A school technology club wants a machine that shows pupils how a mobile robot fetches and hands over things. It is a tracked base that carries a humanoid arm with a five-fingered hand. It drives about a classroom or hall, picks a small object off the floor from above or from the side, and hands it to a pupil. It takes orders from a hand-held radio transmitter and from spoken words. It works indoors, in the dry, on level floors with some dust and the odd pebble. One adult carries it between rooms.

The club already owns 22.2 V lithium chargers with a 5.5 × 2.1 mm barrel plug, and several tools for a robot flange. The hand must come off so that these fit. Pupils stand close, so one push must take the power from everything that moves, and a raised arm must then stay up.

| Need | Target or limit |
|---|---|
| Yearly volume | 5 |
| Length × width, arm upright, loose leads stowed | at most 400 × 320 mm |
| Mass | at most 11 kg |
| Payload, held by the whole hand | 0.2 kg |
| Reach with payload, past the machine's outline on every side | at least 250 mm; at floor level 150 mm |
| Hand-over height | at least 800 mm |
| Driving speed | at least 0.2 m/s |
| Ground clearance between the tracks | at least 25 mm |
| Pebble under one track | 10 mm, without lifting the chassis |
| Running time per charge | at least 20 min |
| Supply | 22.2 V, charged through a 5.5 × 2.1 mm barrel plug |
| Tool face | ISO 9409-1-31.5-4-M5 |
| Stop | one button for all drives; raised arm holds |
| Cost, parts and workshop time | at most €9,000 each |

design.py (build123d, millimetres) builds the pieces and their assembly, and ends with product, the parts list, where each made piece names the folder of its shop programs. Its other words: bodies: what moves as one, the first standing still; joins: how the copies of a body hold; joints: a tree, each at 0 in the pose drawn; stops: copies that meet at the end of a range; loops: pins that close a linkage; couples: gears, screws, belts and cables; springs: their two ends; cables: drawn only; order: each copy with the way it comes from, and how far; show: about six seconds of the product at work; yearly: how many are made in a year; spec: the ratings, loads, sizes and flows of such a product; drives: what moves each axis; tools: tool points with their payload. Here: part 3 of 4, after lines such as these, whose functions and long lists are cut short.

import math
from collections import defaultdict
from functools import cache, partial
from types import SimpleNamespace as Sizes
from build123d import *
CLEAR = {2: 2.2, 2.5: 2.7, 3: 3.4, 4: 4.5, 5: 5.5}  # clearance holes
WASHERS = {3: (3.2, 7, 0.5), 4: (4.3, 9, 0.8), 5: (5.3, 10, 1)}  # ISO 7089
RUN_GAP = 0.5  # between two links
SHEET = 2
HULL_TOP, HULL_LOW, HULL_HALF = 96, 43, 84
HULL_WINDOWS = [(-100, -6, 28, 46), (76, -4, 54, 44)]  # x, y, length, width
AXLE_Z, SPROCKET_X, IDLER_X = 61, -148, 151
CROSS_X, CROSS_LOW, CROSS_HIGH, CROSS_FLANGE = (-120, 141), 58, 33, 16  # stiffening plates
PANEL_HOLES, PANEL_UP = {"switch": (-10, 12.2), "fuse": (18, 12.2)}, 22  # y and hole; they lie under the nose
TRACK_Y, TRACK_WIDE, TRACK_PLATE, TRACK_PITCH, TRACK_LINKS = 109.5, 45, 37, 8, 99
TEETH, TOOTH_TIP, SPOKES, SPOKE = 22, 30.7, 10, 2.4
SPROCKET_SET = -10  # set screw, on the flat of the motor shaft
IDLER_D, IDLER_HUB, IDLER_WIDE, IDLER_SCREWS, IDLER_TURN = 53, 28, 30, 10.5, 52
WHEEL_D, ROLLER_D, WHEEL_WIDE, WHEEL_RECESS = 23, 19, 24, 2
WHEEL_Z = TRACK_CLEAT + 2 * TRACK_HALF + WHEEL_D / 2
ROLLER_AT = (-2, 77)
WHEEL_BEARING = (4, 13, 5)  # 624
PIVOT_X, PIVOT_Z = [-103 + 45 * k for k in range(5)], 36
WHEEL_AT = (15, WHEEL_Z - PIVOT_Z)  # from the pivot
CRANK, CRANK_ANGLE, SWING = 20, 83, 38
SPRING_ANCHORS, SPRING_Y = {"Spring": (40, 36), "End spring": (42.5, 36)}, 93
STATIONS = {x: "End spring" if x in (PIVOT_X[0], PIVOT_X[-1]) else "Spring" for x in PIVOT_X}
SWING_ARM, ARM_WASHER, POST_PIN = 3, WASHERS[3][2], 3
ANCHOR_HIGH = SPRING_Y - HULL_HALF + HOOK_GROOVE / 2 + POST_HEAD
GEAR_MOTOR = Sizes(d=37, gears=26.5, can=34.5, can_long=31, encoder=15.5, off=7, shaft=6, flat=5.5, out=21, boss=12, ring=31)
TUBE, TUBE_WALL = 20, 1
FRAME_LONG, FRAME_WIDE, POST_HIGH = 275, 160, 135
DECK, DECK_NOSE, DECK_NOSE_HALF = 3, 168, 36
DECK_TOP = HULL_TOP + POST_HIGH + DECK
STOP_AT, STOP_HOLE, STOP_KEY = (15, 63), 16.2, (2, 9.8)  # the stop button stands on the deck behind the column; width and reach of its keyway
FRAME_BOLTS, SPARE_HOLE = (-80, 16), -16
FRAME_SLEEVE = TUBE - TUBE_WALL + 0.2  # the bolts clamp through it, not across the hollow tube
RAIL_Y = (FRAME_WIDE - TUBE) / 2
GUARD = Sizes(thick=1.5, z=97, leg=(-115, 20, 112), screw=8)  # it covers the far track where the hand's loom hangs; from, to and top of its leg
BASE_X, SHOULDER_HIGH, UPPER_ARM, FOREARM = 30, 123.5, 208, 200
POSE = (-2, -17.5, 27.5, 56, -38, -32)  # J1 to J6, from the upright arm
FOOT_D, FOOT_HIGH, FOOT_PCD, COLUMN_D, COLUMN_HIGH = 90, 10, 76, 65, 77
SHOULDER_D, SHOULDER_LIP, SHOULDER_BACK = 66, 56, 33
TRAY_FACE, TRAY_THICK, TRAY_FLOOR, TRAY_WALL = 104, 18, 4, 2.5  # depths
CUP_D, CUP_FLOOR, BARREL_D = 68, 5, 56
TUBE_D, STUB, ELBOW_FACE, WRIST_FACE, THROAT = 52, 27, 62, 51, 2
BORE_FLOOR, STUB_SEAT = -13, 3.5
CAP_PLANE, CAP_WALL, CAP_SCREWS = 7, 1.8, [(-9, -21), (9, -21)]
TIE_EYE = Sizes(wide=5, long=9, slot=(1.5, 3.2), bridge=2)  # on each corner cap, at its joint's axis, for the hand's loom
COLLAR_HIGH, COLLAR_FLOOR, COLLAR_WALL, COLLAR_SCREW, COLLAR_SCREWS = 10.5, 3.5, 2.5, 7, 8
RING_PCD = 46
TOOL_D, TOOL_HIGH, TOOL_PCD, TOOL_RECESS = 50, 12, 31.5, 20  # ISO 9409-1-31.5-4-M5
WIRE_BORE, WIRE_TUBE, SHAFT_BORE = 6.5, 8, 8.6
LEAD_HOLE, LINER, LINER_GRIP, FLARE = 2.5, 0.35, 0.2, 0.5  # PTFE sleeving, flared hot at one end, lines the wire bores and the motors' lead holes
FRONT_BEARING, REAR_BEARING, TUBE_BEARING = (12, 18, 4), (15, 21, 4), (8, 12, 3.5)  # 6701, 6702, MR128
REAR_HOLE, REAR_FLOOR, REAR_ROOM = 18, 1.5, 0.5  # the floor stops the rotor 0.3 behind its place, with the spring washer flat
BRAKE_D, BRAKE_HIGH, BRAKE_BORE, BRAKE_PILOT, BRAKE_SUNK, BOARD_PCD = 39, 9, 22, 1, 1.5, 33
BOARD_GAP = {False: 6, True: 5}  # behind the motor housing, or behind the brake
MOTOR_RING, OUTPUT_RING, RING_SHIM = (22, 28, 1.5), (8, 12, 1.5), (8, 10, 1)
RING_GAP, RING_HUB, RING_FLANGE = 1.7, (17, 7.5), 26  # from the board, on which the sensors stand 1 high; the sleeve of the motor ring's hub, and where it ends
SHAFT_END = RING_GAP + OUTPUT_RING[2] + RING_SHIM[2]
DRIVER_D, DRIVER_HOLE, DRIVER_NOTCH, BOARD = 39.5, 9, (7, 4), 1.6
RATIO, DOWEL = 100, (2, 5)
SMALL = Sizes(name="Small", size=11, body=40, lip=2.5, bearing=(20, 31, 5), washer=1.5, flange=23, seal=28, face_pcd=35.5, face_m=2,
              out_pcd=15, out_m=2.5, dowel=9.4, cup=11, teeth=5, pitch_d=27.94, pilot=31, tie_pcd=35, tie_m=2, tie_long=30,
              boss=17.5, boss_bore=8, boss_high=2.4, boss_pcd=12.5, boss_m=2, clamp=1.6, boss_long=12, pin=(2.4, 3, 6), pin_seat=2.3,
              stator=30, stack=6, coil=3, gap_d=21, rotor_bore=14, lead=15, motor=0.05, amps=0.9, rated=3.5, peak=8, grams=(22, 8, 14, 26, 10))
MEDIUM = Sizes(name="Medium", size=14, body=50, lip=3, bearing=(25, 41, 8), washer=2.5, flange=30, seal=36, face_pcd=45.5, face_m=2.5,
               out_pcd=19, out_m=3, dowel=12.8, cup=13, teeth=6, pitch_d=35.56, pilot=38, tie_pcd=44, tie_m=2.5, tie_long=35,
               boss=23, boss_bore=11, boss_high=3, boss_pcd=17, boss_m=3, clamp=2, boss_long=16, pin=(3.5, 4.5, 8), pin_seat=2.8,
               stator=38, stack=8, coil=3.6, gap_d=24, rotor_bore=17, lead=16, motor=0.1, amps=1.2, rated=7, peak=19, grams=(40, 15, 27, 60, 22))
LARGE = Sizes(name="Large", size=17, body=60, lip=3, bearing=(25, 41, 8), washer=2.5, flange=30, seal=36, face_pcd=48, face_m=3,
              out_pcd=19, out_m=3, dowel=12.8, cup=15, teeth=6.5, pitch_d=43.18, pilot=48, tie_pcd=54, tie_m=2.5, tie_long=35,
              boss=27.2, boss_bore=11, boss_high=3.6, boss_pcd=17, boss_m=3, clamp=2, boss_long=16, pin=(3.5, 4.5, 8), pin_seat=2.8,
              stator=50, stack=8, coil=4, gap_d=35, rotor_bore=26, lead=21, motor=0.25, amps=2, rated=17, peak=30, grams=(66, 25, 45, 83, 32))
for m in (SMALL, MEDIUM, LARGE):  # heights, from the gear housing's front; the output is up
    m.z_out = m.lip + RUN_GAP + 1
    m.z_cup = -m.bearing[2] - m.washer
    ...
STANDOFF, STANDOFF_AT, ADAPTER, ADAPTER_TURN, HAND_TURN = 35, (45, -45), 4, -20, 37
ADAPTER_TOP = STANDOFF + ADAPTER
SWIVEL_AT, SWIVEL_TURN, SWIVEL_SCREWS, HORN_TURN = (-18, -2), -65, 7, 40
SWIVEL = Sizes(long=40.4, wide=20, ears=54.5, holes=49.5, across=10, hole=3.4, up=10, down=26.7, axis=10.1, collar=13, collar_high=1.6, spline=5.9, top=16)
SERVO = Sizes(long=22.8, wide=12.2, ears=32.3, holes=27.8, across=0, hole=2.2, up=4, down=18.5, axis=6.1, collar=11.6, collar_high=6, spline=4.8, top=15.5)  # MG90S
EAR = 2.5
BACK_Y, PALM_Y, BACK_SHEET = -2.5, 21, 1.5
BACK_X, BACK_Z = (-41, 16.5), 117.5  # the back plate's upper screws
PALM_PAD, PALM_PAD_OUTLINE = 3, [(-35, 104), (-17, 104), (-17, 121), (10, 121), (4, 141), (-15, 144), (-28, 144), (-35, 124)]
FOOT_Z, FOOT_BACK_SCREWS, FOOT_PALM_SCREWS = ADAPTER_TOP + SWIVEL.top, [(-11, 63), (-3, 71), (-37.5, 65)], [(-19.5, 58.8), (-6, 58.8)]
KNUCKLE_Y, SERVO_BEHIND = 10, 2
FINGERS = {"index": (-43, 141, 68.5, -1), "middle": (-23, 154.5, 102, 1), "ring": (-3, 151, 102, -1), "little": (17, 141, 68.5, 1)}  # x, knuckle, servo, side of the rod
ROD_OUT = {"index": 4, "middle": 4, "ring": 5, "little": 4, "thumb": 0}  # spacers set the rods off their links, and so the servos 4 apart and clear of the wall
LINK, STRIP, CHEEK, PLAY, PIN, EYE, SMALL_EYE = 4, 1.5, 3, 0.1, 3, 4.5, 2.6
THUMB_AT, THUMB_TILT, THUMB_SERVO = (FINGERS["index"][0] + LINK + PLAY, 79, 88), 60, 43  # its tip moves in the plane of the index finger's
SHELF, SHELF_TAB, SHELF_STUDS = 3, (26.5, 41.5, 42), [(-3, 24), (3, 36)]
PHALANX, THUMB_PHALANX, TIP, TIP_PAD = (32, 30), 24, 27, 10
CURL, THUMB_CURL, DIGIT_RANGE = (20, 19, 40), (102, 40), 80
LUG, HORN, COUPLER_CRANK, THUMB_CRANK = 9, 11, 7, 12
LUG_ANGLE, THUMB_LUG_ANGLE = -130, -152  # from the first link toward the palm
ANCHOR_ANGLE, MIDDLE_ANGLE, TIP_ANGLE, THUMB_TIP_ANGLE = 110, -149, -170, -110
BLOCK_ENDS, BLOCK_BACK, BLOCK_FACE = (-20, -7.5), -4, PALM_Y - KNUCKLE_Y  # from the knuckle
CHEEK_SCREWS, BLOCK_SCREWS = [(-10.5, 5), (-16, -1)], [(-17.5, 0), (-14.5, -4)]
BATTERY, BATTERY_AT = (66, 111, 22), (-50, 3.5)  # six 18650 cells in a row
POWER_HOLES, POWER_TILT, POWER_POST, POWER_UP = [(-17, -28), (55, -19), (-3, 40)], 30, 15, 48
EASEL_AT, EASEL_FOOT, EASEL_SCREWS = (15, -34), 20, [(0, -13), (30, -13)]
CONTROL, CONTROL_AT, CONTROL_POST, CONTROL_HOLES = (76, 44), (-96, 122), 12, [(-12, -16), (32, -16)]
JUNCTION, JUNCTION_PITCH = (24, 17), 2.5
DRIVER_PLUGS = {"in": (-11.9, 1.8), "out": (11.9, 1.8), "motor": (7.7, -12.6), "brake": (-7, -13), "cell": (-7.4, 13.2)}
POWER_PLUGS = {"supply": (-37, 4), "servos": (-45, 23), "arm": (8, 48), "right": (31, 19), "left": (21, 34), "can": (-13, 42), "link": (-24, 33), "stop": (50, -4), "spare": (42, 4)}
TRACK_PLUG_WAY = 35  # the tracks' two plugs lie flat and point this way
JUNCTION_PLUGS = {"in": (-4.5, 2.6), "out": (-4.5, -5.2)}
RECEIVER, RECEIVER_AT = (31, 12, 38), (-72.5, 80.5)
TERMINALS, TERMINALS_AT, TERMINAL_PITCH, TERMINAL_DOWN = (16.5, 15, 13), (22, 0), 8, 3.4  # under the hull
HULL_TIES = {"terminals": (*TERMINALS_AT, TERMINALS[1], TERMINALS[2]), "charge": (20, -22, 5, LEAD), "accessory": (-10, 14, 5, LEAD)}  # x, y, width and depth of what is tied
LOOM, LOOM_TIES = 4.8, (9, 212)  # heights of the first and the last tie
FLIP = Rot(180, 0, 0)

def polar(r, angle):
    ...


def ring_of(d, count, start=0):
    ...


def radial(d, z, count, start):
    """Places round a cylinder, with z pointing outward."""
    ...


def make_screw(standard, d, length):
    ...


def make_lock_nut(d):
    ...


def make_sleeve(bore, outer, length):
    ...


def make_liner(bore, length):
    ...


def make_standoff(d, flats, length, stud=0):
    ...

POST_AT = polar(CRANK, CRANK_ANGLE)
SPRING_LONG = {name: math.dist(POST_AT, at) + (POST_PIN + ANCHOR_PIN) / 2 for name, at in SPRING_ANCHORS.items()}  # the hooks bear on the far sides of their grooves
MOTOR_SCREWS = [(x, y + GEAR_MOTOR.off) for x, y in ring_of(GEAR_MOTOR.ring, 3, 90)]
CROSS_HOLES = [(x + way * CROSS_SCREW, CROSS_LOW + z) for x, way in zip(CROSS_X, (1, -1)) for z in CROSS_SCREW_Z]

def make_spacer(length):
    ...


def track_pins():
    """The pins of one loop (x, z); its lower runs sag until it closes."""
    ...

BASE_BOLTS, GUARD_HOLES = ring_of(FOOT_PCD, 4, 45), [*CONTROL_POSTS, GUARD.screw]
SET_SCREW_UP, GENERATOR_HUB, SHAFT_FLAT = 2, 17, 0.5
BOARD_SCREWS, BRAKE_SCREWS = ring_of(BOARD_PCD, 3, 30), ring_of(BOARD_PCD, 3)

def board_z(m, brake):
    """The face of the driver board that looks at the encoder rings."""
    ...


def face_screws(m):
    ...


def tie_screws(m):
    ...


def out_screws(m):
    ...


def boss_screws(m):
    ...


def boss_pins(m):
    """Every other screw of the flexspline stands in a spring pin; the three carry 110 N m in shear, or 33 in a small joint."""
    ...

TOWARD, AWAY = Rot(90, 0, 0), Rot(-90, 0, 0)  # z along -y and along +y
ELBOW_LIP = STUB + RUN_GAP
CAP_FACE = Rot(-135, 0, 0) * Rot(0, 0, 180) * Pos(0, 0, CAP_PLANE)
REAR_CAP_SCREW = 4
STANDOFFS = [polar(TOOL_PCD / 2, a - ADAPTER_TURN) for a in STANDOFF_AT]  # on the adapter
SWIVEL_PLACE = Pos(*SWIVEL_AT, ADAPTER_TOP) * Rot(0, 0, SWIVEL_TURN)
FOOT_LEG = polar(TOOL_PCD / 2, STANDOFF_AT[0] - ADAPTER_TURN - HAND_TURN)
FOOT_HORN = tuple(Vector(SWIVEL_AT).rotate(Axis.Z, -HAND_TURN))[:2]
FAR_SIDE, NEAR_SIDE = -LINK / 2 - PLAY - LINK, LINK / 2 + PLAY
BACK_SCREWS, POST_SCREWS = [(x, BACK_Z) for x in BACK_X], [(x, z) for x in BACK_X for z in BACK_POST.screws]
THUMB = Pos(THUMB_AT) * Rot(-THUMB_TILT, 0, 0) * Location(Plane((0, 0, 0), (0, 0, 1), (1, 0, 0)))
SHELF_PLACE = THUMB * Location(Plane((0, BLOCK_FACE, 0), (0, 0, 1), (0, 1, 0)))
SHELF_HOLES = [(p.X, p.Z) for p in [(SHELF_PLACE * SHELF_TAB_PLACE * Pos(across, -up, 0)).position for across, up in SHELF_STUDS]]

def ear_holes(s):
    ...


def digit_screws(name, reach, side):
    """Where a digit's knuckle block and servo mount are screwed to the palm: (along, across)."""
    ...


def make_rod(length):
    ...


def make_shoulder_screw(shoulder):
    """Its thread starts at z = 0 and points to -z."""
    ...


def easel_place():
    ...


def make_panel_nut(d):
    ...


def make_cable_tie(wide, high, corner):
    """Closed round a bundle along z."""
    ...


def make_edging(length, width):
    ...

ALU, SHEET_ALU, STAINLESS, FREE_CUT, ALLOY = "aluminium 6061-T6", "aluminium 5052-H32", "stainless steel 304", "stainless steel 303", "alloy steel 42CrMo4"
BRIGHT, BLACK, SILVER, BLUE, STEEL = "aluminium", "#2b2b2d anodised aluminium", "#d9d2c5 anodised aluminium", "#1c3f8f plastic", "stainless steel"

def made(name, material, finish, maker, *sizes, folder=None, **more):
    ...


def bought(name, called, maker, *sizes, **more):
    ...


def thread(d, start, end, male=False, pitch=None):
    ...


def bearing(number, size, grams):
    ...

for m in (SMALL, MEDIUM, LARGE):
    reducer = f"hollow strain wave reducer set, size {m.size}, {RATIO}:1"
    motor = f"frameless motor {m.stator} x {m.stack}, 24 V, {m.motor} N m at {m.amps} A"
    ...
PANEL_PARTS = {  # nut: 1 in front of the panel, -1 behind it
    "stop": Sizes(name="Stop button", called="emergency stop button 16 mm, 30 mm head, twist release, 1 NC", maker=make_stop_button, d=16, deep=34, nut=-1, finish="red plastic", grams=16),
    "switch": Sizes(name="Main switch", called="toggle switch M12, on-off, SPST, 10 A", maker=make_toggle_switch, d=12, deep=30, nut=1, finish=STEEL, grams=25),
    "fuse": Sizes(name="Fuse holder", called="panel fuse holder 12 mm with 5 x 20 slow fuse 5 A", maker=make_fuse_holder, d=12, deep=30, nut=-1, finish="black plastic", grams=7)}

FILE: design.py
for p in PANEL_PARTS.values():
    bought(p.name, p.called, p.maker, p.d, p.deep, material="PA6", finish=p.finish, grams=p.grams, threads=[thread(p.d, (0, 0, 0), (0, 0, 9 * p.nut), True, 1)])
    bought(f"Panel nut M{p.d}", f"panel nut M{p.d} x 1", make_panel_nut, p.d, material="brass", finish="zinc steel", grams=1.5, threads=[thread(p.d, (0, 0, 0), (0, 0, 2.5), pitch=1)])


# ================================================================ putting it together
PLACES, BODIES = defaultdict(list), defaultdict(list, chassis=[])
JOINS, JOINTS, STOPS, LOOPS, COUPLES, SPRINGS, DRIVES, ORDER = [], [], [], [], [], [], [], []
ABOVE, BELOW = (0, 0, 1), (0, 0, -1)
SCREW_NAMES = {"ISO4762": "Cap screw", "ISO7380": "Button screw", "ISO7045": "Pan screw", "ISO10642": "Countersunk screw", "ISO4026": "Set screw"}
CAP, BUTTON, PAN, SUNK, GRUB = SCREW_NAMES


def spot(place, *at):
    return [round(v, 3) for v in (place * Pos(*at)).position]


def heading(place, way=ABOVE):
    return [round(v, 5) + 0 for v in (place * Pos(way)).position - place.position]


def copy(name, body, place):
    PLACES[name].append(place)
    BODIES[body].append(f"{name}-{len(PLACES[name])}")
    return BODIES[body][-1]


def step(steps, copies, place, way=ABOVE, travel=40):
    steps.append({"put": copies, "from": heading(place, way), "travel": travel} if steps else {"put": copies})


def put(steps, name, body, *places, way=ABOVE, travel=40):
    """Copies of a piece; each comes from `way` in its own frame."""
    lots = defaultdict(list)
    for place in places:
        lots[tuple(heading(place, way))].append((copy(name, body, place), place))
    for lot in lots.values():
        step(steps, [label for label, place in lot], lot[0][1], way, travel)
    return BODIES[body][-1]


def put_unit(steps, names, bodies, place, way=ABOVE, travel=40):
    """The fixed and the moving part of a bought unit."""
    labels = [copy(name, body, place) for name, body in zip(names, bodies)]
    step(steps, labels, place, way, travel)
    return labels


def put_group(steps, name, group, place, way=ABOVE, travel=100):
    steps.append({"group": name, "steps": group})
    steps.append({"put": ["@" + name], "from": heading(place, way), "travel": travel})


def screws(steps, standard, d, length, body, place, spots=((0, 0),), travel=None):
    """A screw that has no lock nut goes in with thread locker, which also seals the hubs' holes."""
    name = bought(f"{SCREW_NAMES[standard]} M{d}x{length}", f"{standard} M{d}x{length}", make_screw, standard, d, length,
                  finish=STEEL if standard in (BUTTON, PAN) or d == 4 else "blackened steel")
    return put(steps, name, body, *[place * (at if isinstance(at, Location) else Pos(at)) for at in spots], travel=travel or length + 12)


def lock_nut(d):
    return bought(f"Lock nut M{d}", f"ISO10511 M{d}", make_lock_nut, d)


def nuts(steps, d, body, place, spots=((0, 0),)):
    return put(steps, lock_nut(d), body, *[place * Pos(at) for at in spots], travel=12)


def washer(d):
    return bought(f"Washer M{d}", f"ISO7089 M{d}", make_sleeve, *WASHERS[d])


def sleeving(name, hole, length):
    bore = round(hole + LINER_GRIP - 2 * LINER, 2)
    return bought(name, f"PTFE sleeving {bore:g} x {LINER}, {length:g} long, flared", make_liner, bore, length, material="PTFE", finish="white plastic",
                  grams=round(0.0023 * hole * length, 2), flexible=True)


def tie(body, place, wide, high, corner, *held):
    name = bought(f"Cable tie {wide:g}x{high:g}", f"cable tie 2.5 x 100, closed to {wide:g} x {high:g}", make_cable_tie, wide, high, corner, material="PA6", finish="white plastic",
                  grams=0.3, flexible=True)
    label = copy(name, body, place)
    ORDER.append({"put": [label], "in_place": "tied"})
    JOINS.extend([label, other, "tie"] for other in held)


def standoff(d, flats, length, stud=0, metal="brass"):
    threads = [thread(d, (0, 0, length), (0, 0, length - 2 * d if stud else 0))] + [thread(d, (0, 0, 0), (0, 0, -stud), True)] * bool(stud)
    return bought(f"Standoff M{d}x{length}", f"{metal} hexagon standoff M{d} x {length}, {'male and female' if stud else 'female'}", make_standoff, d, flats, length, stud,
                  material=metal, finish=metal, threads=threads)


def hinge(name, on, moves, place, way=ABOVE, **more):
    JOINTS.append({"name": name, "type": "hinge", "on": on, "moves": moves, "at": spot(place), "axis": heading(place, way), **more})
    return name


# ---------------------------------------------------------------- chassis
WHEEL_RINGS = bearing("624", WHEEL_BEARING, 3)
WHEEL_DEPTH = TRACK_Y - HULL_HALF


def outside(side, x, z, depth=0):
    """A place on the hull's near (-1) or far (1) wall, with z pointing outward and y up."""
    return Pos(x, side * (HULL_HALF + depth), z) * (TOWARD if side < 0 else AWAY * Rot(0, 0, 180))


def spacer(length):
    return made(f"Axle spacer {length:g}", ALU, BRIGHT, make_spacer, length)

def add_wheel(steps, name, piece, carrier, place, between, gap, length, wall):
    """A wheel on two bearings, on a screw as its axle; place: its middle; gap: from the carrier to the first bearing. The idler's screw goes into its bar."""
    group, wide, idler = [], WHEEL_BEARING[2], piece == "Idler hub"
    wheel = rim = put(group, piece, name, place)
    for flip in (Pos(), FLIP):
        outer, inner = put_unit(group, WHEEL_RINGS, (name, carrier), place * flip * Pos(0, 0, between / 2), travel=15)
        JOINS.append([outer, wheel, "press"])
        if len(group) == 2:
            put(group, spacer(between), carrier, place * Pos(0, 0, -between / 2), way=BELOW, travel=30)
    for flip in (Pos(), FLIP) if idler else ():
        face = place * flip * Pos(0, 0, IDLER_WIDE / 2)
        rim = put(group, "Idler disc", name, face, travel=10)
        screws(group, BUTTON, 3, 6, name, face * Pos(0, 0, SHEET), ring_of(2 * IDLER_SCREWS, 3))
    screws(group, CAP, 4, length, carrier, place * Pos(0, 0, between / 2 + wide))
    foot = place * Pos(0, 0, -between / 2 - wide - gap)
    put(group, "Idler spacer" if idler else spacer(gap), carrier, foot, way=BELOW)
    put_group(steps, name, group, place, travel=30)
    if not idler:
        nuts(steps, 4, carrier, foot * Pos(0, 0, -wall) * FLIP)
    hinge(name, carrier, name, Pos(place.position), (0, 1, 0))
    return rim


def add_suspension(side, label, x):
    """A swing arm with its road wheel. A spring holds it down against the end of a slot; its crank leans on the hull through a nylon washer."""
    body, group, spring = f"{label} arm", [], STATIONS[x]
    inner, outer = ARM_WASHER, ARM_WASHER + SWING_ARM
    arm = put(group, "Swing arm", body, Pos(x, side * (HULL_HALF + (inner if side < 0 else outer)), PIVOT_Z) * TOWARD)
    post = put(group, "Spring post", body, outside(side, x + POST_AT[0], PIVOT_Z + POST_AT[1], outer), travel=15)
    put(group, bought("Slide washer", "NYLON M3", make_sleeve, *WASHERS[3]), body, outside(side, x + POST_AT[0], PIVOT_Z + POST_AT[1]), way=BELOW, travel=12)
    between = WHEEL_WIDE - 2 * (WHEEL_RECESS + WHEEL_BEARING[2])
    wheel = add_wheel(group, f"{label} wheel", "Road wheel", body, outside(side, x + WHEEL_AT[0], WHEEL_Z, WHEEL_DEPTH), between,
                      WHEEL_DEPTH - between / 2 - WHEEL_BEARING[2] - outer, 40, SWING_ARM)
    pivot = outside(side, x, PIVOT_Z)
    put(group, "Pivot bush", "chassis", pivot * Pos(0, 0, inner), travel=10)
    screws(group, BUTTON, 3, 12, "chassis", pivot * Pos(0, 0, outer + 1.1))
    put(group, washer(3), "chassis", pivot, way=BELOW, travel=12)
    put_group(ORDER, body, group, pivot, travel=30)
    group, anchor = [], outside(side, x + SPRING_ANCHORS[spring][0], PIVOT_Z + SPRING_ANCHORS[spring][1])
    put(group, "Spring anchor", "chassis", anchor)
    screws(group, BUTTON, 3, 20, "chassis", anchor * Pos(0, 0, ANCHOR_HIGH))
    put_group(ORDER, f"{label} anchor", group, anchor, travel=30)
    nuts(ORDER, 3, "chassis", anchor * Pos(0, 0, -SHEET) * FLIP)
    JOINS.append([post, arm, "press"])
    a, b = (Vector(x + u, side * SPRING_Y, PIVOT_Z + v) for u, v in (POST_AT, SPRING_ANCHORS[spring]))
    place = Location(Plane(a, x_dir=(0, 1, 0), z_dir=b - a)) * Pos(0, 0, -POST_PIN / 2)
    SPRINGS.append({"copy": put(ORDER, spring, "chassis", place, way=(0, 1, 0), travel=50), "from": [body, spot(place)], "to": ["chassis", spot(place, 0, 0, SPRING_LONG[spring])]})
    hinge(body, "chassis", body, Pos(pivot.position), (0, -1, 0), range=[0, SWING])
    JOINTS.insert(-1, JOINTS.pop())
    STOPS.extend({"joint": body, "at": at, "between": [post, "Hull-1"]} for at in (0, SWING))
    return wheel


put(ORDER, "Hull", "chassis", Pos())
for x, turn in zip(CROSS_X, (0, 180)):
    group, plate = [], Pos(x, 0, CROSS_LOW) * Rot(0, 0, turn)
    put(group, "Cross plate", "chassis", plate)
    for key, (y, d) in PANEL_HOLES.items() if turn else ():
        p, seat = PANEL_PARTS[key], plate * Pos(0, y, PANEL_UP) * Rot(0, -90, 0)
        put(group, p.name, "chassis", seat, way=(0, 0, -p.nut))
        put(group, f"Panel nut M{p.d}", "chassis", seat if p.nut > 0 else seat * Pos(0, 0, -SHEET) * FLIP)
    put_group(ORDER, f"cross plate at {x}", group, plate, BELOW, 70)
screws(ORDER, BUTTON, 3, 10, "chassis", Pos(), [outside(side, x, z) for side in (-1, 1) for x, z in CROSS_HOLES])
put(ORDER, lock_nut(3), "chassis", *[outside(side, x, z, -2 * SHEET) * FLIP for side in (-1, 1) for x, z in CROSS_HOLES], travel=12)
put(ORDER, "Idler bar", "chassis", Pos(IDLER_X, 0, AXLE_Z) * TOWARD, way=(0, -1, 0))
put(ORDER, "Pivot bar", "chassis", *[Pos(x, 0, PIVOT_Z) * TOWARD for x in PIVOT_X], way=(0, -1, 0), travel=20)

PINS = track_pins()
LAST_PIN = min(PINS)
for side, label in ((-1, "right"), (1, "left")):
    track = f"{label} track"
    axle = outside(side, SPROCKET_X, AXLE_Z, -SHEET)
    seat = axle * Rot(0, 0, 90 * side)
    phase = -side * math.degrees(math.atan2(LAST_PIN[1] - AXLE_Z, LAST_PIN[0] - SPROCKET_X)) % (360 / TEETH)
    motor = [copy("Track motor", "chassis", seat), copy("Track motor shaft", track, axle * Rot(0, 0, phase))]
    ORDER.append({"put": motor, "path": [[0, -side * 7, 0], [-60, 0, 0]]})
    screws(ORDER, BUTTON, 3, 5, "chassis", seat * Pos(0, 0, SHEET), MOTOR_SCREWS)
    middle = outside(side, SPROCKET_X, AXLE_Z, WHEEL_DEPTH) * Rot(0, 0, phase)
    sprocket = put(ORDER, "Sprocket", track, middle)
    screws(ORDER, GRUB, 4, 8, track, middle, radial(2 * (GEAR_MOTOR.flat - GEAR_MOTOR.shaft / 2 + 8), SPROCKET_SET, 1, 90), 30)
    hinge(track, "chassis", track, Pos(middle.position), (0, 1, 0))
    DRIVES.append({"joint": track, "by": motor, "rated": 0.8, "peak": 2.4, "speed": 550})  # 0.27 m/s; turning on the spot takes 0.6 N m
    wheels = [(f"{label} road {k} wheel", add_suspension(side, f"{label} road {k}", x)) for k, x in enumerate(PIVOT_X, 1)]
    between = WHEEL_WIDE - 2 * (WHEEL_RECESS + WHEEL_BEARING[2])
    roller = add_wheel(ORDER, f"{label} roller", "Top roller", "chassis", outside(side, *ROLLER_AT, WHEEL_DEPTH), between, WHEEL_DEPTH - between / 2 - WHEEL_BEARING[2], 45, SHEET)
    idler = add_wheel(ORDER, f"{label} idler", "Idler hub", "chassis", outside(side, IDLER_X, AXLE_Z, WHEEL_DEPTH) * Rot(0, 0, IDLER_TURN),
                      IDLER_WIDE - 2 * WHEEL_BEARING[2], WHEEL_DEPTH - IDLER_WIDE / 2, 50, SHEET)
    belt = copy("Track", "chassis", Pos(0, side * TRACK_Y, 0))
    ORDER.append({"put": [belt], "in_place": "wound"})  # it is laid round the wheels and closed with its last pin
    for joint, wheel in wheels + [(f"{label} roller", roller), (f"{label} idler", idler)]:
        COUPLES.append({"follows": joint, "drive": track, "between": [wheel, sprocket], "belt": belt})

# ---------------------------------------------------------------- frame and electrics
BATTERY_PLACE, EASEL = Pos(*BATTERY_AT, HULL_TOP), Pos(*EASEL_AT, HULL_TOP)
POWER = EASEL * easel_place() * Pos(0, 0, POWER_POST)
for x, y, length, width in HULL_WINDOWS:
    name = bought(f"Edging {length}x{width}", f"rubber grommet strip for 2 mm sheet, {2 * (length + width) - 4} long", make_edging, length, width, material="rubber", finish="black rubber", flexible=True)
    JOINS.append([put(ORDER, name, "chassis", Pos(x, y, HULL_TOP), travel=12), "Hull-1", "snap"])
UNDER_HULL = HULL_TOP - SHEET
terminals = put(ORDER, "Terminal strip", "chassis", Pos(*TERMINALS_AT, UNDER_HULL) * FLIP)
for key, (x, y, wide, deep) in HULL_TIES.items():
    tie("chassis", Location(Plane((x, y, HULL_TOP - (SHEET + deep) / 2), (0, -1, 0), (1, 0, 0))), wide, SHEET + deep, 0.5, "Hull-1", *[terminals] * (key == "terminals"))
JOINS.append([put(ORDER, "Battery", "chassis", BATTERY_PLACE), "Hull-1", "glue"])  # hook-and-loop tape, so that it comes out
group = []
put(group, "Easel", "chassis", EASEL)
put(group, standoff(3, 5.5, POWER_POST), "chassis", *[POWER * Pos(x, y, -POWER_POST) for x, y in POWER_HOLES])
screws(group, BUTTON, 3, 8, "chassis", POWER * Pos(0, 0, -POWER_POST - SHEET), [Pos(at) * FLIP for at in POWER_HOLES], 9)
put_group(ORDER, "easel", group, EASEL)
screws(ORDER, BUTTON, 3, 10, "chassis", EASEL * Pos(0, 0, SHEET), EASEL_SCREWS)
nuts(ORDER, 3, "chassis", EASEL * Pos(0, 0, -SHEET) * FLIP, [(x, -y) for x, y in EASEL_SCREWS])
put(ORDER, "Power board", "chassis", POWER)
screws(ORDER, BUTTON, 3, 6, "chassis", POWER * Pos(0, 0, BOARD), POWER_HOLES)

group, rail_z, post_x = [], HULL_TOP + TUBE / 2, (FRAME_LONG - TUBE) / 2
deck = put(group, "Deck", "chassis", Pos(0, 0, DECK_TOP - DECK))
posts = {(a, b): put(group, "Post", "chassis", Pos(a * post_x, b * RAIL_Y, HULL_TOP + POST_HIGH / 2) * Rot(0, 90, 0), way=(1, 0, 0)) for a in (-1, 1) for b in (-1, 1)}
JOINS += [[post, deck, "weld"] for post in posts.values()]
for end, name in ((-1, "Near rail"), (1, "Far rail")):
    rail = put(group, name, "chassis", Pos(0, end * RAIL_Y, rail_z), way=BELOW)
    cross = put(group, "End rail", "chassis", Pos(end * post_x, 0, rail_z) * Rot(0, 0, 90), way=BELOW)
    JOINS += [[rail, posts[k, end], "weld"] for k in (-1, 1)] + [[cross, posts[end, k], "weld"] for k in (-1, 1)]
CONTROLLER = Pos(CONTROL_AT[0], FRAME_WIDE / 2 + GUARD.thick + CONTROL_POST + BOARD, CONTROL_AT[1]) * TOWARD
put(group, "Track guard", "chassis", Pos(), way=(0, 1, 0))
screws(group, BUTTON, 3, 8, "chassis", Pos(0, FRAME_WIDE / 2 - TUBE_WALL, rail_z) * TOWARD, [(x, 0) for x in GUARD_HOLES], 30)
nuts(group, 3, "chassis", Pos(GUARD.screw, FRAME_WIDE / 2 + GUARD.thick, rail_z) * AWAY)
put(group, standoff(3, 5.5, CONTROL_POST), "chassis", *[CONTROLLER * Pos(x, y, BOARD) for x, y in CONTROL_HOLES], way=BELOW)
put_group(ORDER, "frame", group, Pos(), travel=90)
FRAME_SPOTS = [(x, side * RAIL_Y) for x in FRAME_BOLTS for side in (-1, 1)]
put(ORDER, "Frame sleeve", "chassis", *[Pos(x, y, HULL_TOP + TUBE_WALL) for x, y in FRAME_SPOTS])
screws(ORDER, BUTTON, 4, 30, "chassis", Pos(0, 0, HULL_TOP + TUBE_WALL + FRAME_SLEEVE), FRAME_SPOTS)
ORDER[-2:] = [{"put": lot["put"], "path": [[0, 0, 92], [0, -200, 0]]} for lot in ORDER[-2:]]
nuts(ORDER, 4, "chassis", Pos(0, 0, HULL_TOP - SHEET) * FLIP, FRAME_SPOTS)
STOP_PLACE = Pos(*STOP_AT, DECK_TOP)
put(ORDER, "Stop button", "chassis", STOP_PLACE)
put(ORDER, "Panel nut M16", "chassis", STOP_PLACE * Pos(0, 0, -DECK) * FLIP, travel=34)

RECEIVER_PLACE, SPEECH_PLACE = Pos(*RECEIVER_AT, HULL_TOP + TUBE), Pos(post_x, 0, HULL_TOP + TUBE)
JOINS += [[put(ORDER, "Receiver", "chassis", RECEIVER_PLACE), "Far rail-1", "glue"], [put(ORDER, "Speech module", "chassis", SPEECH_PLACE), "End rail-2", "glue"]]  # foam tape
put(ORDER, "Controller", "chassis", CONTROLLER, way=BELOW)
screws(ORDER, BUTTON, 3, 6, "chassis", CONTROLLER, [Pos(at) * FLIP for at in CONTROL_HOLES])

# ---------------------------------------------------------------- arm
FRONT_RINGS, REAR_RINGS, TUBE_RINGS = bearing("6701", FRONT_BEARING, 3), bearing("6702", REAR_BEARING, 3.6), bearing("MR128", TUBE_BEARING, 1.1)
AT_BASE = Pos(BASE_X, 0, DECK_TOP)
AT_SHOULDER = AT_BASE * Pos(0, 0, SHOULDER_HIGH) * Rot(0, 0, POSE[0])
AT_UPPER_ARM = AT_SHOULDER * Rot(0, POSE[1], 0)
AT_ELBOW = AT_UPPER_ARM * Pos(0, 0, UPPER_ARM) * Rot(0, POSE[2], 0)
AT_FOREARM = AT_ELBOW * Pos(0, 0, FOREARM) * Rot(0, 0, POSE[3])
AT_WRIST = AT_FOREARM * Rot(0, POSE[4], 0)
AT_TOOL = AT_WRIST * Pos(0, 0, WRIST_FACE + SMALL.lip + RUN_GAP + TOOL_HIGH) * Rot(0, 0, POSE[5])
AXES = [Sizes(name=name, kind=kind, m=m, brake=brake, on=on, moves=moves, fixed=fixed, sense=sense, reach=reach, speed=speed, pose=pose, out=fixed * Rot(0, 0, sense * pose))
        for pose, (name, kind, m, brake, on, moves, fixed, sense, reach, speed) in zip(POSE, (
            ("base turn", "Base", LARGE, False, "chassis", "shoulder", AT_BASE * Pos(0, 0, COLUMN_HIGH - LARGE.lip), 1, 170, 60),
            ("shoulder lift", "Shoulder", LARGE, True, "shoulder", "upper arm", AT_SHOULDER * Pos(0, LARGE.lip - SHOULDER_LIP, 0) * TOWARD, -1, 90, 60),
            ("elbow bend", "Elbow", MEDIUM, True, "upper arm", "elbow", AT_UPPER_ARM * Pos(0, -ELBOW_LIP - MEDIUM.lip, UPPER_ARM) * AWAY, 1, 135, 60),
            ("forearm roll", "Wrist", SMALL, False, "elbow", "forearm", AT_ELBOW * Pos(0, 0, ELBOW_FACE) * Rot(0, 0, 180), 1, 170, 90),
            ("wrist pitch", "Wrist", SMALL, False, "forearm", "wrist", AT_FOREARM * Pos(0, -ELBOW_LIP - SMALL.lip, 0) * AWAY, 1, 110, 90),
            ("tool roll", "Wrist", SMALL, False, "wrist", "hand", AT_WRIST * Pos(0, 0, WRIST_FACE) * Rot(0, 0, 180), 1, 170, 90)))]
CORNER_WALL = STUB - SMALL.body / 2
LINED = {"base turn": COLLAR_FLOOR + 0.5, "shoulder lift": CUP_FLOOR + 0.5, "elbow bend": CORNER_WALL - 0.1, "forearm roll": COLLAR_FLOOR + 0.5,
         "wrist pitch": CORNER_WALL - 0.1}  # the joints that wires pass, and how far their liners reach into the next link


def cartridge(j):
    """One joint's drive, built aside: output bearing, reducer, motor, brake, encoders and driver."""
    m, on, out, spin, at = j.m, j.on, j.moves, f"{j.name} rotor", j.fixed
    steps, shaft_steps, front_steps, rear_steps, board = [], [], [], [], board_z(j.m, j.brake)
    put(steps, f"{m.name} gear housing", on, at)
    put_unit(steps, [f"{m.hub} roller bearing {ring} ring" for ring in ("outer", "inner")], (on, out), at)
    hub = put(steps, f"{m.hub} hub", out, j.out)
    JOINS.append([put(steps, "Dowel", out, j.out * Pos(m.dowel, 0, m.z_out - 3)), hub, "press"])
    for x, y in boss_pins(m):
        JOINS.append([put(steps, f"{m.hub} spring pin", out, j.out * Pos(x, y, m.pin_seat - m.bearing[2]) * FLIP), hub, "press"])
    put(steps, f"{m.hub} clamp washer", out, j.out * Pos(0, 0, m.z_cup), way=BELOW)
    cup = put(steps, f"{m.name} flexspline", out, j.out, way=BELOW)
    tube = put(steps, f"{j.kind} wire tube", out, j.out, way=BELOW)
    screws(steps, CAP, m.boss_m, m.boss_long, out, j.out * Pos(0, 0, m.z_cup - m.boss_high - m.clamp) * FLIP, boss_screws(m), 70)
    put(steps, f"{m.name} circular spline", on, at, way=BELOW, travel=60)

    shaft = put(shaft_steps, f"{j.kind} rotor shaft", spin, at)
    rotor = put(shaft_steps, f"{m.name} rotor", spin, at * Pos(0, 0, m.z_stack - 2))
    rear = put_unit(shaft_steps, REAR_RINGS, (on, spin), at * Pos(0, 0, m.z_back + REAR_FLOOR + REAR_ROOM), BELOW)
    inside = put_unit(shaft_steps, TUBE_RINGS, (spin, out), at * Pos(0, 0, board + SHAFT_END), BELOW)
    plate = put(front_steps, f"{m.name} support plate", on, at)
    front = put_unit(front_steps, FRONT_RINGS, (on, spin), at * Pos(0, 0, m.z_motor + 0.5 - FRONT_BEARING[2]), BELOW)
    put_group(shaft_steps, f"{j.name} support", front_steps, at)
    generator = put(shaft_steps, f"{m.name} wave generator", spin, at)
    screws(shaft_steps, GRUB, 2, 3, spin, at, radial(FRONT_BEARING[0] - 2 * SHAFT_FLAT + 6, m.z_teeth + SET_SCREW_UP, 2, 0), 20)
    housing = put(rear_steps, f"{m.name} motor housing", on, at)
    JOINS.append([put(rear_steps, sleeving("Lead sleeve", LEAD_HOLE, 6), on, at * Pos(0, m.lead, m.z_back - FLARE), way=BELOW, travel=10), housing, "press"])
    put(rear_steps, "Spring washer", on, at * Pos(0, 0, m.z_back + REAR_FLOOR))
    stator = put(rear_steps, f"{m.name} stator", on, at)
    put_group(shaft_steps, f"{j.name} stator", rear_steps, at, BELOW)
    put_group(steps, f"{j.name} motor", shaft_steps, at, BELOW)
    screws(steps, CAP, m.tie_m, m.tie_long, on, at * Pos(0, 0, m.z_back) * FLIP, tie_screws(m))

    if j.brake:
        put_unit(steps, ("Brake", "Brake disc"), (on, spin), at * Pos(0, 0, m.z_back), BELOW)
        screws(steps, CAP, 2, 12, on, at * Pos(0, 0, m.z_back - BRAKE_HIGH + BRAKE_SUNK), [Pos(x, y) * FLIP for x, y in BRAKE_SCREWS])
    carrier = put(steps, "Encoder hub", spin, at * Pos(0, 0, board), way=BELOW)
    put(steps, "Encoder shim", out, at * Pos(0, 0, board + SHAFT_END - RING_SHIM[2]), way=BELOW)
    rings = [put(steps, f"{name} encoder ring", body, at * Pos(0, 0, board + RING_GAP), way=BELOW) for name, body in (("Motor", spin), ("Output", out))]
    gap = BOARD_GAP[j.brake]
    sleeve = bought(f"Board spacer {gap}", f"brass spacer sleeve 2.2 x 4 x {gap}", make_sleeve, CLEAR[2], 4, gap, material="brass", finish="brass")
    put(steps, sleeve, on, *[at * Pos(x, y, board) for x, y in BOARD_SCREWS], way=BELOW)
    j.board = at * Pos(0, 0, board) * FLIP
    put(steps, "Driver board", on, j.board)
    screws(steps, CAP, 2, 20 if j.brake else 12, on, j.board * Pos(0, 0, BOARD), [(x, -y) for x, y in BOARD_SCREWS])
    if j.name in LINED:
        start = board - BOARD - FLARE
        liner = sleeving(f"{j.name.capitalize()} liner", WIRE_BORE, round(m.lip + RUN_GAP + LINED[j.name] - start, 1))
        JOINS.append([put(steps, liner, out, j.out * Pos(0, 0, start), way=BELOW, travel=95), tube, "press"])
    JOINS.extend([[rotor, shaft, "glue"], [stator, housing, "glue"], [carrier, shaft, "glue"], [rings[0], carrier, "glue"], [rings[1], tube, "glue"],
                  [rear[1], shaft, "press"], [inside[0], shaft, "press"], [front[0], plate, "press"]])

    hinge(j.name, on, out, at, (0, 0, j.sense), range=[-j.reach - j.pose, j.reach - j.pose])
    hinge(spin, on, spin, at * Pos(0, 0, m.z_motor), (0, 0, j.sense))
    COUPLES.append({"follows": spin, "drive": j.name, "ratio": -RATIO, "between": [generator, cup], "unit": True})
    DRIVES.append({"joint": j.name, "by": [stator, rotor], "rated": m.rated, "peak": m.peak, "speed": j.speed, "brake": j.brake})
    return steps


def close_front(steps, j, lip):
    m = j.m
    screws(steps, SUNK, m.face_m, 8 if m is SMALL else 10, j.on, j.fixed * Pos(0, 0, m.lip), face_screws(m))
    JOINS.append([put(steps, f"{m.hub} lip seal", j.on, j.fixed * Pos(0, 0, 0.5), travel=15), lip, "press"])


def from_rear(j, link, place):
    """A link with its cartridge slid in against the lip."""
    steps = []
    lip = put(steps, link, j.on, place)
    put_group(steps, f"{j.name} cartridge", cartridge(j), j.fixed, BELOW, 110)
    close_front(steps, j, lip)
    return steps


def from_front(j):
    """A cartridge that hangs from its mount ring in the elbow or the wrist."""
    steps = cartridge(j)
    close_front(steps, j, put(steps, "Mount ring", j.on, j.fixed))
    put_group(ORDER, f"{j.name} cartridge", steps, j.fixed)
    screws(ORDER, SUNK, 2, 8, j.on, j.fixed * Pos(0, 0, SMALL.lip), ring_of(RING_PCD, 6))


def seat_of(j):
    return j.out * Pos(0, 0, j.m.lip + RUN_GAP)


def bolt_to_hub(steps, j, floor):
    screws(steps, CAP, j.m.out_m, 8 if floor < CUP_FLOOR else 10, j.moves, seat_of(j) * Pos(0, 0, floor), out_screws(j.m), 60)


def bolt_collar(j, d):
    screws(ORDER, SUNK, 2.5, 6, j.moves, seat_of(j), radial(d - 0.2, COLLAR_SCREW, COLLAR_SCREWS, 0))


def add_corner(name, place, before, after):
    put(ORDER, name, before.moves, place, way=(0, 1, 0), travel=20)
    bolt_to_hub(ORDER, before, STUB_SEAT)
    from_front(after)
    put(ORDER, "Corner cap", before.moves, place, way=(0, 1, -1), travel=20)
    screws(ORDER, CAP, 2, 6, before.moves, place * CAP_FACE * Pos(0, 0, 2), CAP_SCREWS)


J1, J2, J3, J4, J5, J6 = AXES
group = from_rear(J1, "Base", AT_BASE)
put(group, "Base collar", "shoulder", seat_of(J1))
bolt_to_hub(group, J1, COLLAR_FLOOR)
put_group(ORDER, "base", group, AT_BASE)
screws(ORDER, CAP, 5, 16, "chassis", AT_BASE * Pos(0, 0, FOOT_HIGH - 5), BASE_BOLTS, 100)
put(ORDER, washer(5), "chassis", *[AT_BASE * Pos(x, y, -DECK) * FLIP for x, y in BASE_BOLTS], travel=12)
nuts(ORDER, 5, "chassis", AT_BASE * Pos(0, 0, -DECK - WASHERS[5][2]) * FLIP, BASE_BOLTS)
put(ORDER, "Base grommet", "chassis", AT_BASE * Pos(0, FOOT_D / 2 - 11, 3) * AWAY, travel=15)  # squeezed between notch and deck, it grips the bus

group, rear = from_rear(J2, "Shoulder", AT_SHOULDER), AT_SHOULDER * Pos(0, SHOULDER_BACK, 0) * AWAY
put(group, "Shoulder cap", "shoulder", rear)
screws(group, SUNK, 2.5, 6, "shoulder", rear, radial(SHOULDER_D - 0.2, -REAR_CAP_SCREW, 3, 30))
put_group(ORDER, "shoulder", group, AT_SHOULDER)
bolt_collar(J1, COLUMN_D)
put_group(ORDER, "upper arm", from_rear(J3, "Upper arm", AT_UPPER_ARM), J2.fixed)
bolt_to_hub(ORDER, J2, CUP_FLOOR)
add_corner("Elbow", AT_ELBOW, J3, J4)
put(ORDER, "Forearm collar", "forearm", seat_of(J4))
bolt_to_hub(ORDER, J4, COLLAR_FLOOR)
put_group(ORDER, "forearm", from_rear(J5, "Forearm", AT_FOREARM), AT_FOREARM)
bolt_collar(J4, TUBE_D)
add_corner("Wrist", AT_WRIST, J5, J6)
put(ORDER, "Tool flange", "hand", seat_of(J6))
bolt_to_hub(ORDER, J6, CUP_FLOOR)

# ---------------------------------------------------------------- hand
AT_ADAPTER = AT_TOOL * Rot(0, 0, ADAPTER_TURN)
AT_HAND = AT_ADAPTER * Rot(0, 0, HAND_TURN)
DIGITS, ROD_LENGTHS = {}, {}


def pivot(steps, body, place, through):
    """A shoulder screw, tapped into `body` at place."""
    shoulder = round(through + 2 * PLAY, 1)
    name = bought(f"Pivot screw {shoulder}", f"shoulder screw {PIN} x {shoulder}, M2, with locking patch", make_shoulder_screw, shoulder, material="stainless steel", finish=STEEL,
                  threads=[thread(2, (0, 0, 0), (0, 0, -3), True)])
    put(steps, name, body, place, travel=shoulder + 8)


def add_rod(steps, name, piece, start, end, face, way, out=0):
    """A flat rod between two pivots, each (body, point), on the face z = face of its links; out: a spacer at the second."""
    (first, a), (second, b), frame = start, end, DIGITS[name.split()[0]].frame
    facing = Pos() if way > 0 else FLIP
    if out:
        sleeve = bought(f"Rod spacer {out}", f"nickel-plated brass spacer sleeve 3.1 x 4.5 x {out}", make_sleeve, PIN + PLAY, 4.5, out, material="brass", finish="zinc steel")
        put(steps, sleeve, second, frame * Pos(b.X, b.Y, face - way * out) * facing, travel=15)
    place = frame * Pos(a.X, a.Y, face + (PLAY if way > 0 else -PLAY - STRIP)) * Rot(0, 0, math.degrees(math.atan2((b - a).Y, (b - a).X)))
    ROD_LENGTHS[piece] = round((b - a).length, 2)
    put(steps, made(piece, SHEET_ALU, BRIGHT, make_rod, ROD_LENGTHS[piece]), name, place, way=(0, 0, way), travel=15)
    for (body, at), spaced in ((start, 0), (end, out)):
        pivot(steps, body, frame * Pos(at.X, at.Y, face - way * spaced) * facing, STRIP + spaced)
    hinge(name, first, name, frame * Pos(a.X, a.Y, face + way * STRIP / 2))
    LOOPS.append({"between": [name, second], "at": spot(frame, b.X, b.Y, face + way * STRIP / 2), "axis": heading(frame)})


def horn_angle(reach, lug):
    """The servo's angle at which its rod, as long as `reach`, meets the first link's lug."""
    span = lug - Vector(-reach, SERVO_BEHIND)
    return math.degrees(math.atan2(span.Y, span.X) - math.acos((HORN ** 2 + span.length ** 2 - reach ** 2) / (2 * HORN * span.length)))


def digit(steps, name, frame, reach, side, rod, links, lug_angle, opened):
    """links: (piece, length, curl, crank, crank's angle); opened: how far the knuckle can open from the pose."""
    origin, half, shelf = Vector(0, 0), LINK / 2, bool(steps)
    DIGITS[name] = this = Sizes(frame=frame, reach=reach, side=side, plate=SHELF if shelf else SHEET)
    put(steps, "Knuckle block", "hand", frame, way=(0, -1, 0))
    if shelf:
        bolt_digit(steps, name, slice(2))
    chain, at, angle = [("hand", origin, 0)], origin, 0
    for k, (piece, length, curl, crank, crank_angle) in enumerate(links):
        body, angle, far = f"{name} link {k + 1}", angle + curl, k == 1
        place = frame * Pos(at.X, at.Y, FAR_SIDE if far else -half) * Rot(0, 0, angle)
        link = put(steps, piece, body, place, way=BELOW if far else ABOVE, travel=15)
        if k == len(links) - 1:
            JOINS.append([put(steps, "Tip pad", body, place * Pos(0, 0, half - TIP_PAD / 2), way=BELOW, travel=15), link, "glue"])
        if k == 0:
            put(steps, "Cheek plate", "hand", frame * Pos(0, 0, NEAR_SIDE), travel=15)
            screws(steps, PAN, 2.5, 8, "hand", frame * Pos(0, 0, NEAR_SIDE + CHEEK), CHEEK_SCREWS)
            pivot(steps, "hand", frame * Pos(0, 0, -NEAR_SIDE), LINK + CHEEK)
        else:
            pivot(steps, body, frame * Pos(at.X, at.Y, -NEAR_SIDE if far else -half) * (Pos() if far else FLIP), LINK)
        hinge(body, chain[-1][0], body, frame * Pos(at))
        if k:  # a crossed coupler curls this link as the one before it turns
            anchor = chain[-1][1] + polar(COUPLER_CRANK, chain[-2][2] + ANCHOR_ANGLE)
            add_rod(steps, f"{name} coupler {k}", "Thumb coupler" if name == "thumb" else ("First coupler", "Second coupler")[k - 1],
                    (chain[-2][0], anchor), (body, at + polar(crank, angle + crank_angle)), FAR_SIDE if far else half, -1 if far else 1)
        chain.append((body, at, angle))
        at = at + polar(length, angle)

    group, horn, out = [], f"{name} horn", ROD_OUT[name]
    lugs = [Vector(polar(LUG, links[0][2] + lug_angle + turn)) for turn in (0, -opened, DIGIT_RANGE - opened)]
    posed, least, most = (horn_angle(reach, lug) for lug in lugs)
    axis, facing = frame * Pos(-reach, SERVO_BEHIND, side * (SERVO.top - half - out)), FLIP if side > 0 else Pos()
    this.servo = axis * facing * Rot(0, 0, 180)
    put(group, "Servo mount", "hand", axis * Pos(SERVO.axis, 0, side * half))
    servo = [copy("Finger servo", "hand", this.servo), copy("Finger horn", horn, axis * Rot(0, 0, posed) * facing)]
    step(group, servo, this.servo)
    screws(group, CAP, 2, 6, "hand", this.servo * Pos(0, 0, EAR), ear_holes(SERVO))
    put_group(steps, f"{name} servo", group, frame, (0, -1, 0), 40)
    hinge(name, "hand", horn, axis * Pos(0, 0, -side * (SERVO.up + SERVO.collar_high - 2)), range=[round(least - posed, 1), round(most - posed, 1)])
    this.range = JOINTS[-1]["range"]
    add_rod(steps, f"{name} rod", rod, (horn, Vector(-reach, SERVO_BEHIND) + polar(HORN, posed)), (f"{name} link 1", lugs[0]), -side * (half + out), -side, out)
    DRIVES.append({"joint": name, "by": servo, "rated": 0.07, "peak": 0.22, "speed": 300})
    return steps


def bolt_digit(steps, name, which=slice(4)):
    d = DIGITS[name]
    screws(steps, CAP, 2, 6, "hand", d.frame, [Pos(u, BLOCK_FACE + d.plate, w) * AWAY for u, w in digit_screws(name, d.reach, d.side)[which]])


put(ORDER, standoff(5, 8, STANDOFF, 7, "aluminium"), "hand", *[AT_ADAPTER * Pos(at) for at in STANDOFFS])
group, AT_SWIVEL = [], AT_ADAPTER * SWIVEL_PLACE
put(group, "Adapter plate", "hand", AT_ADAPTER * Pos(0, 0, STANDOFF))
step(group, [copy("Swivel servo", "hand", AT_SWIVEL), copy("Swivel horn", "hand", AT_HAND * Pos(*FOOT_HORN, ADAPTER_TOP) * Rot(0, 0, HORN_TURN))], AT_SWIVEL)
screws(group, BUTTON, 3, 6, "hand", AT_SWIVEL * Pos(0, 0, EAR), ear_holes(SWIVEL))

put_group(ORDER, "adapter", group, AT_ADAPTER, travel=50)
screws(ORDER, BUTTON, 5, 10, "hand", AT_ADAPTER * Pos(*STANDOFFS[1], ADAPTER_TOP))
put(ORDER, "Hand foot", "hand", AT_HAND)
screws(ORDER, CAP, 3, 6, "hand", AT_HAND * Pos(*FOOT_HORN, FOOT_Z + 3), ring_of(2 * SWIVEL_SCREWS, 2, HORN_TURN))
screws(ORDER, CAP, 5, 16, "hand", AT_HAND * Pos(*FOOT_LEG, ADAPTER_TOP + 4), travel=45)

palm, ON_PALM = [], AT_HAND * Pos(0, PALM_Y + SHEET, 0) * TOWARD
plate = put(palm, "Palm plate", "hand", ON_PALM)
JOINS += [[put(palm, "Stud", "hand", ON_PALM * Pos(*at, SHEET) * FLIP, way=BELOW, travel=15), plate, "press"] for at in SHELF_HOLES]
for name, rod in (("middle", "Middle rod"), ("ring", "Ring rod"), ("index", "Long rod"), ("little", "Long rod")):
    x, knuckle, servo, side = FINGERS[name]
    frame = AT_HAND * Location(Plane((x, KNUCKLE_Y, knuckle), (0, 0, 1), (-1, 0, 0)))
    links = [("First link", PHALANX[0], CURL[0], 0, 0), ("Middle link", PHALANX[1], CURL[1], COUPLER_CRANK, MIDDLE_ANGLE), ("Fingertip", TIP, CURL[2], COUPLER_CRANK, TIP_ANGLE)]
    put_group(palm, name, digit([], name, frame, knuckle - servo, side, rod, links, LUG_ANGLE, CURL[0]), frame, (0, -1, 0), 90)
    bolt_digit(palm, name)
put(palm, "Back post", "hand", *[AT_HAND * Location(Plane((x, 0, 0), (0, 0, 1), (-1, 0, 0))) for x in BACK_X], way=(0, -1, 0))
screws(palm, CAP, 2, 6, "hand", ON_PALM, [Pos(at) * FLIP for at in POST_SCREWS])
JOINS.append([put(palm, "Palm pad", "hand", ON_PALM * Pos(0, 0, -PALM_PAD), way=BELOW, travel=15), plate, "glue"])
put_group(ORDER, "palm", palm, ON_PALM, BELOW, 60)
screws(ORDER, BUTTON, 3, 5, "hand", ON_PALM, [Pos(at) * FLIP for at in FOOT_PALM_SCREWS])
group = []
put(group, "Thumb shelf", "hand", AT_HAND * SHELF_PLACE)
digit(group, "thumb", AT_HAND * THUMB, THUMB_SERVO, 1, "Thumb rod",
      [("Thumb link", THUMB_PHALANX, THUMB_CURL[0], 0, 0), ("Thumb tip", TIP, THUMB_CURL[1], THUMB_CRANK, THUMB_TIP_ANGLE)], THUMB_LUG_ANGLE, DIGIT_RANGE)
bolt_digit(group, "thumb", slice(2, 4))
put_group(ORDER, "thumb", group, ON_PALM, BELOW, 60)
nuts(ORDER, 3, "hand", ON_PALM * Pos(0, 0, -SHELF) * FLIP, [(x, -z) for x, z in SHELF_HOLES])
ON_BACK = AT_HAND * Pos(0, BACK_Y, 0) * TOWARD
put(ORDER, "Back plate", "hand", ON_BACK)
screws(ORDER, PAN, 2, 5, "hand", ON_BACK * Pos(0, 0, BACK_SHEET), BACK_SCREWS)
screws(ORDER, BUTTON, 3, 5, "hand", ON_BACK * Pos(0, 0, BACK_SHEET), FOOT_BACK_SCREWS)

# ---------------------------------------------------------------- cables
CABLES, WORLD = [], Pos()
BUS = (("red", 1.4), ("black", 1.4), ("yellow", 1), ("green", 1))  # 22 V, return, CAN high, CAN low


def along(body, place, *points):
    return [(body, Vector(spot(place, *point))) for point in points]


def wire(d, colour, *runs):
    points = [point for run in runs for point in run]
    ways = [sum(((b[1] - a[1]).normalized() for a, b in zip(points[max(k - 1, 0):], points[max(k, 1):k + 2])), Vector()).normalized() for k in range(len(points))]
    CABLES.append({"d": d, "finish": f"{colour} rubber", "through": [[body, [round(v, 2) for v in at], [round(v, 3) for v in way]] for (body, at), way in zip(points, ways)]})


def lane(k, body, place, *points, across="xy", count=4):
    """Wire k of a bundle; points: (x, y, z) or (x, y, z, the bundle's radius)."""
    shifts = [dict(zip(across, polar(point[3] if point[3:] else 1.05, 45 + 360 * k / count))) for point in points]
    return along(body, place, *[[v + shift.get(axis, 0) for v, axis in zip(point, "xyz")] for point, shift in zip(points, shifts)])


def bus_plug(k, j, name):
    """From a driver's side-entry plug out toward the middle of the board."""
    (x, y), side = DRIVER_PLUGS[name], 1 if name == "out" else -1
    return along(j.on, j.board, (x - side * 2, y - side * (2 * k - 3), BOARD + 1.2), (x - side * 5, y - side * (1.6 * k - 2.4), BOARD + 2))


def through_joint(k, j):
    return bus_plug(k, j, "out") + lane(k, j.on, j.board, (3.4, 0.8, 6.4), across="yz") + lane(k, j.moves, j.board, (0, 0, 2.5)) + lane(
        k, j.moves, j.board, (0, 0, -2), (0, 0, -8), *[(0, 0, board_z(j.m, j.brake) - j.m.z_out + z) for z in (6, 1, -3)])


def to_driver(k, j):
    return lane(k, j.on, j.board, (-3, -5, 6.5), across="xz") + bus_plug(k, j, "in")[::-1]


def loose(name, body, place, way=ABOVE):
    put(ORDER, name, body, place, way=way, travel=30)
    return place


def on_power(name, pin=0):
    x, y = POWER_PLUGS[name]
    if name in ("right", "left"):
        return along("chassis", POWER * Pos(x, y) * Rot(0, 0, TRACK_PLUG_WAY), (0, pin, BOARD + 2.5), (20, pin, BOARD + 2.5))
    return along("chassis", POWER, (x + pin, y, BOARD + 1), (x + pin, y, BOARD + 13))


def on_controller(x, y):
    return along("chassis", CONTROLLER, (x, y, BOARD + 14), (x, y, BOARD + 1))


def panel(name, y=0):
    deep, at = PANEL_PARTS[name].deep, y - PANEL_HOLES[name][0]
    return along("chassis", Pos(CROSS_X[1], at, CROSS_LOW + PANEL_UP), (-deep - 8, 0, 0), (-deep, 0, 0))


def fixed(*points):
    return along("chassis", WORLD, *points)


def terminal(end, y):
    """Out of the front (1) or the back (-1) of the terminal strip; plus is the far pole."""
    return along("chassis", Pos(*TERMINALS_AT, UNDER_HULL - TERMINAL_DOWN), *[(end * (TERMINALS[0] / 2 + out), y, 0) for out in (0, 6)])


def tied(name, way):
    x, y, wide, deep = HULL_TIES[name]
    return fixed(*[(x + way * out, y, UNDER_HULL - deep / 2) for out in (-4, 4)])


def aimed(start, end):
    return Location(Plane(start, z_dir=Vector(end) - Vector(start)))


TAPE = loose("Inline connector", "forearm", AT_FOREARM * Pos(-8, -79, -68) * Rot(22, 0, 0), (0, -1, 0))
JUNCTION_PLACE = loose("Junction board", "forearm", AT_FOREARM * Pos(-12, -116, -75) * Rot(0, -100, 0) * Rot(0, 0, -35))
CELL = loose("Backup cell", "upper arm", AT_UPPER_ARM * Pos(-23.7, -TRAY_FACE - 2, 114.5) * TOWARD * Rot(0, 0, POSE[1]))
CUP_TAPE = loose("Inline connector", "upper arm", AT_UPPER_ARM * Pos(1, -98, -17.5) * Rot(0, 60, 0) * Rot(0, 0, 90), (-1, 0, 0))
CUP_CELL = loose("Backup cell", "upper arm", AT_UPPER_ARM * Pos(3.5, -92, -26.3) * Rot(0, -17, 0), (0, -1, 0))
SPLICE = loose("Servo connector", "forearm", Pos(-28, 48, 678) * Rot(0, 8, 0), (0, 1, 0))
EXTENSION = loose("Servo connector", "chassis", Pos(-106, 92, 222), (0, 1, 0))
SWIVEL_PLUG = loose("Servo plug", "hand", Pos(75, -80, 633) * Rot(0, -95, 0))
SOCKET = loose("Charge socket", "chassis", aimed((87, -112, 122), (100, -131, 96)), (0, 0, -1))
ACCESSORY = loose("Accessory socket", "chassis", aimed((-183, -95, 5.25), (-217, -82, 5.25)))
HAND_TIE, POST_TIE = AT_ADAPTER * Pos(*STANDOFFS[0], LOOM_TIES[0]), Pos(-post_x, RAIL_Y, LOOM_TIES[1])
tie("hand", HAND_TIE * Pos(LOOM / 2, 0), 9.3 + LOOM, 8, 2, f"Standoff M5x{STANDOFF}-1")
LOOM_Y = TUBE_D / 2 + TIE_EYE.slot[0] + TIE_EYE.bridge + LOOM / 2
for k, (body, place) in enumerate((("elbow", AT_ELBOW), ("wrist", AT_WRIST)), 1):
    tie(body, place * Pos(0, LOOM_Y - TIE_EYE.bridge / 2), TIE_EYE.wide + 1, TIE_EYE.bridge + LOOM, 0.5, f"Corner cap-{k}")
tie("chassis", POST_TIE * Pos(0, LOOM / 2), TUBE, TUBE + LOOM, 2, posts[-1, 1])

for k, (colour, d) in enumerate(BUS):
    source, behind = (("arm", 5 * k - 2.5), -22) if k < 2 else (("can", 2 * k - 5), 14)
    wire(d, colour, on_power(*source), lane(k, "chassis", WORLD, (behind, 58, 170), (behind + 6, 84, 182), (20, 88, 222), (52, 84, 243), (80, 66, 250, 4), (66, 56, 243), across="xy"),
         lane(k, "chassis", AT_BASE, (12, 62, 4), (0, 48, 3), (0, 26, 3), across="xz"), lane(k, "chassis", J1.board, (-2, -13, 6.4), across="xz"), to_driver(k, J1))
    wire(d, colour, through_joint(k, J1), lane(k, "shoulder", AT_SHOULDER, (0, 9, -34), (0, 23, -25), (0, 28, -14)), to_driver(k, J2))
    coil = [(*polar(r + 1.2 * k * (n > 1), 280 + 60 * n), z + k) for n, (r, z) in enumerate(((6, 74), (13, 80), (18, 84), (21, 88), (21, 92), (19, 95)))]
    wire(d, colour, through_joint(k, J2), along("upper arm", AT_UPPER_ARM, *[(x, -depth, z) for x, z, depth in coil]), lane(k, "upper arm", CUP_TAPE, (0, 0, -5), (0, 0, 0)))
    wire(d, colour, lane(k, "upper arm", CUP_TAPE, (0, 0, 24), (0, 0, 27)),
         along("upper arm", AT_UPPER_ARM, (25 - k / 2, -96 - 1.5 * k, 5), (18 - k, -96 - 1.5 * k, 17 + k), ((6, 1, 8, -6)[k], -97 - k, 30), ((1, -3, 3, -14)[k], -97, 46), ((-9, -6, -2, -12)[k], -98 - k, 100), ((-7, -4, 0, 2)[k], -101 - k / 2, 160)),
         lane(k, "upper arm", J3.board, (-1, -20, 6.5), across="xz"), to_driver(k, J3))
    wire(d, colour, through_joint(k, J3), lane(k, "elbow", AT_ELBOW, (0, -19, 0), (0, -11, 0.8), across="xz"), to_driver(k, J4))
    spread = (0, 3, -3, 5)[k]
    wire(d, colour, through_joint(k, J4), lane(k, "forearm", AT_FOREARM, (0, -6, -118), (0, -18, -115), across="xz"),
         along("forearm", AT_FOREARM, (-8 - 2 * k, -38, -113 - 2 * k), (-14 - 3 * k, -58 - 3 * k, -110 - 4 * k), (-12 - spread, -72, -96 + spread), (-22, -94, -84 - 2 * spread)),
         along("forearm", JUNCTION_PLACE, *[(JUNCTION_PLUGS["in"][0] + (k - 1.5) * JUNCTION_PITCH, JUNCTION_PLUGS["in"][1], z) for z in (16, BOARD / 2)]))
    wire(d, colour, along("forearm", JUNCTION_PLACE, *[(JUNCTION_PLUGS["out"][0] + (k - 1.5) * JUNCTION_PITCH, JUNCTION_PLUGS["out"][1], z) for z in (BOARD / 2, 14)]),
         along("forearm", AT_FOREARM, (-24, -98 + spread, -92 - spread), (-12, -80, -86)), lane(k, "forearm", TAPE, (0, 0, -7), (0, 0, 0)))
    wire(d, colour, lane(k, "forearm", TAPE, (0, 0, 24), (0, 0, 30)), lane(k, "forearm", J5.board, (-3, -24, 6.5, 2), across="xz"), to_driver(k, J5))
    wire(d, colour, through_joint(k, J5), lane(k, "wrist", AT_WRIST, (0, -20.5, -0.8), (0, -17, -3.6), (0, -11, -7), across="xz"), to_driver(k, J6))
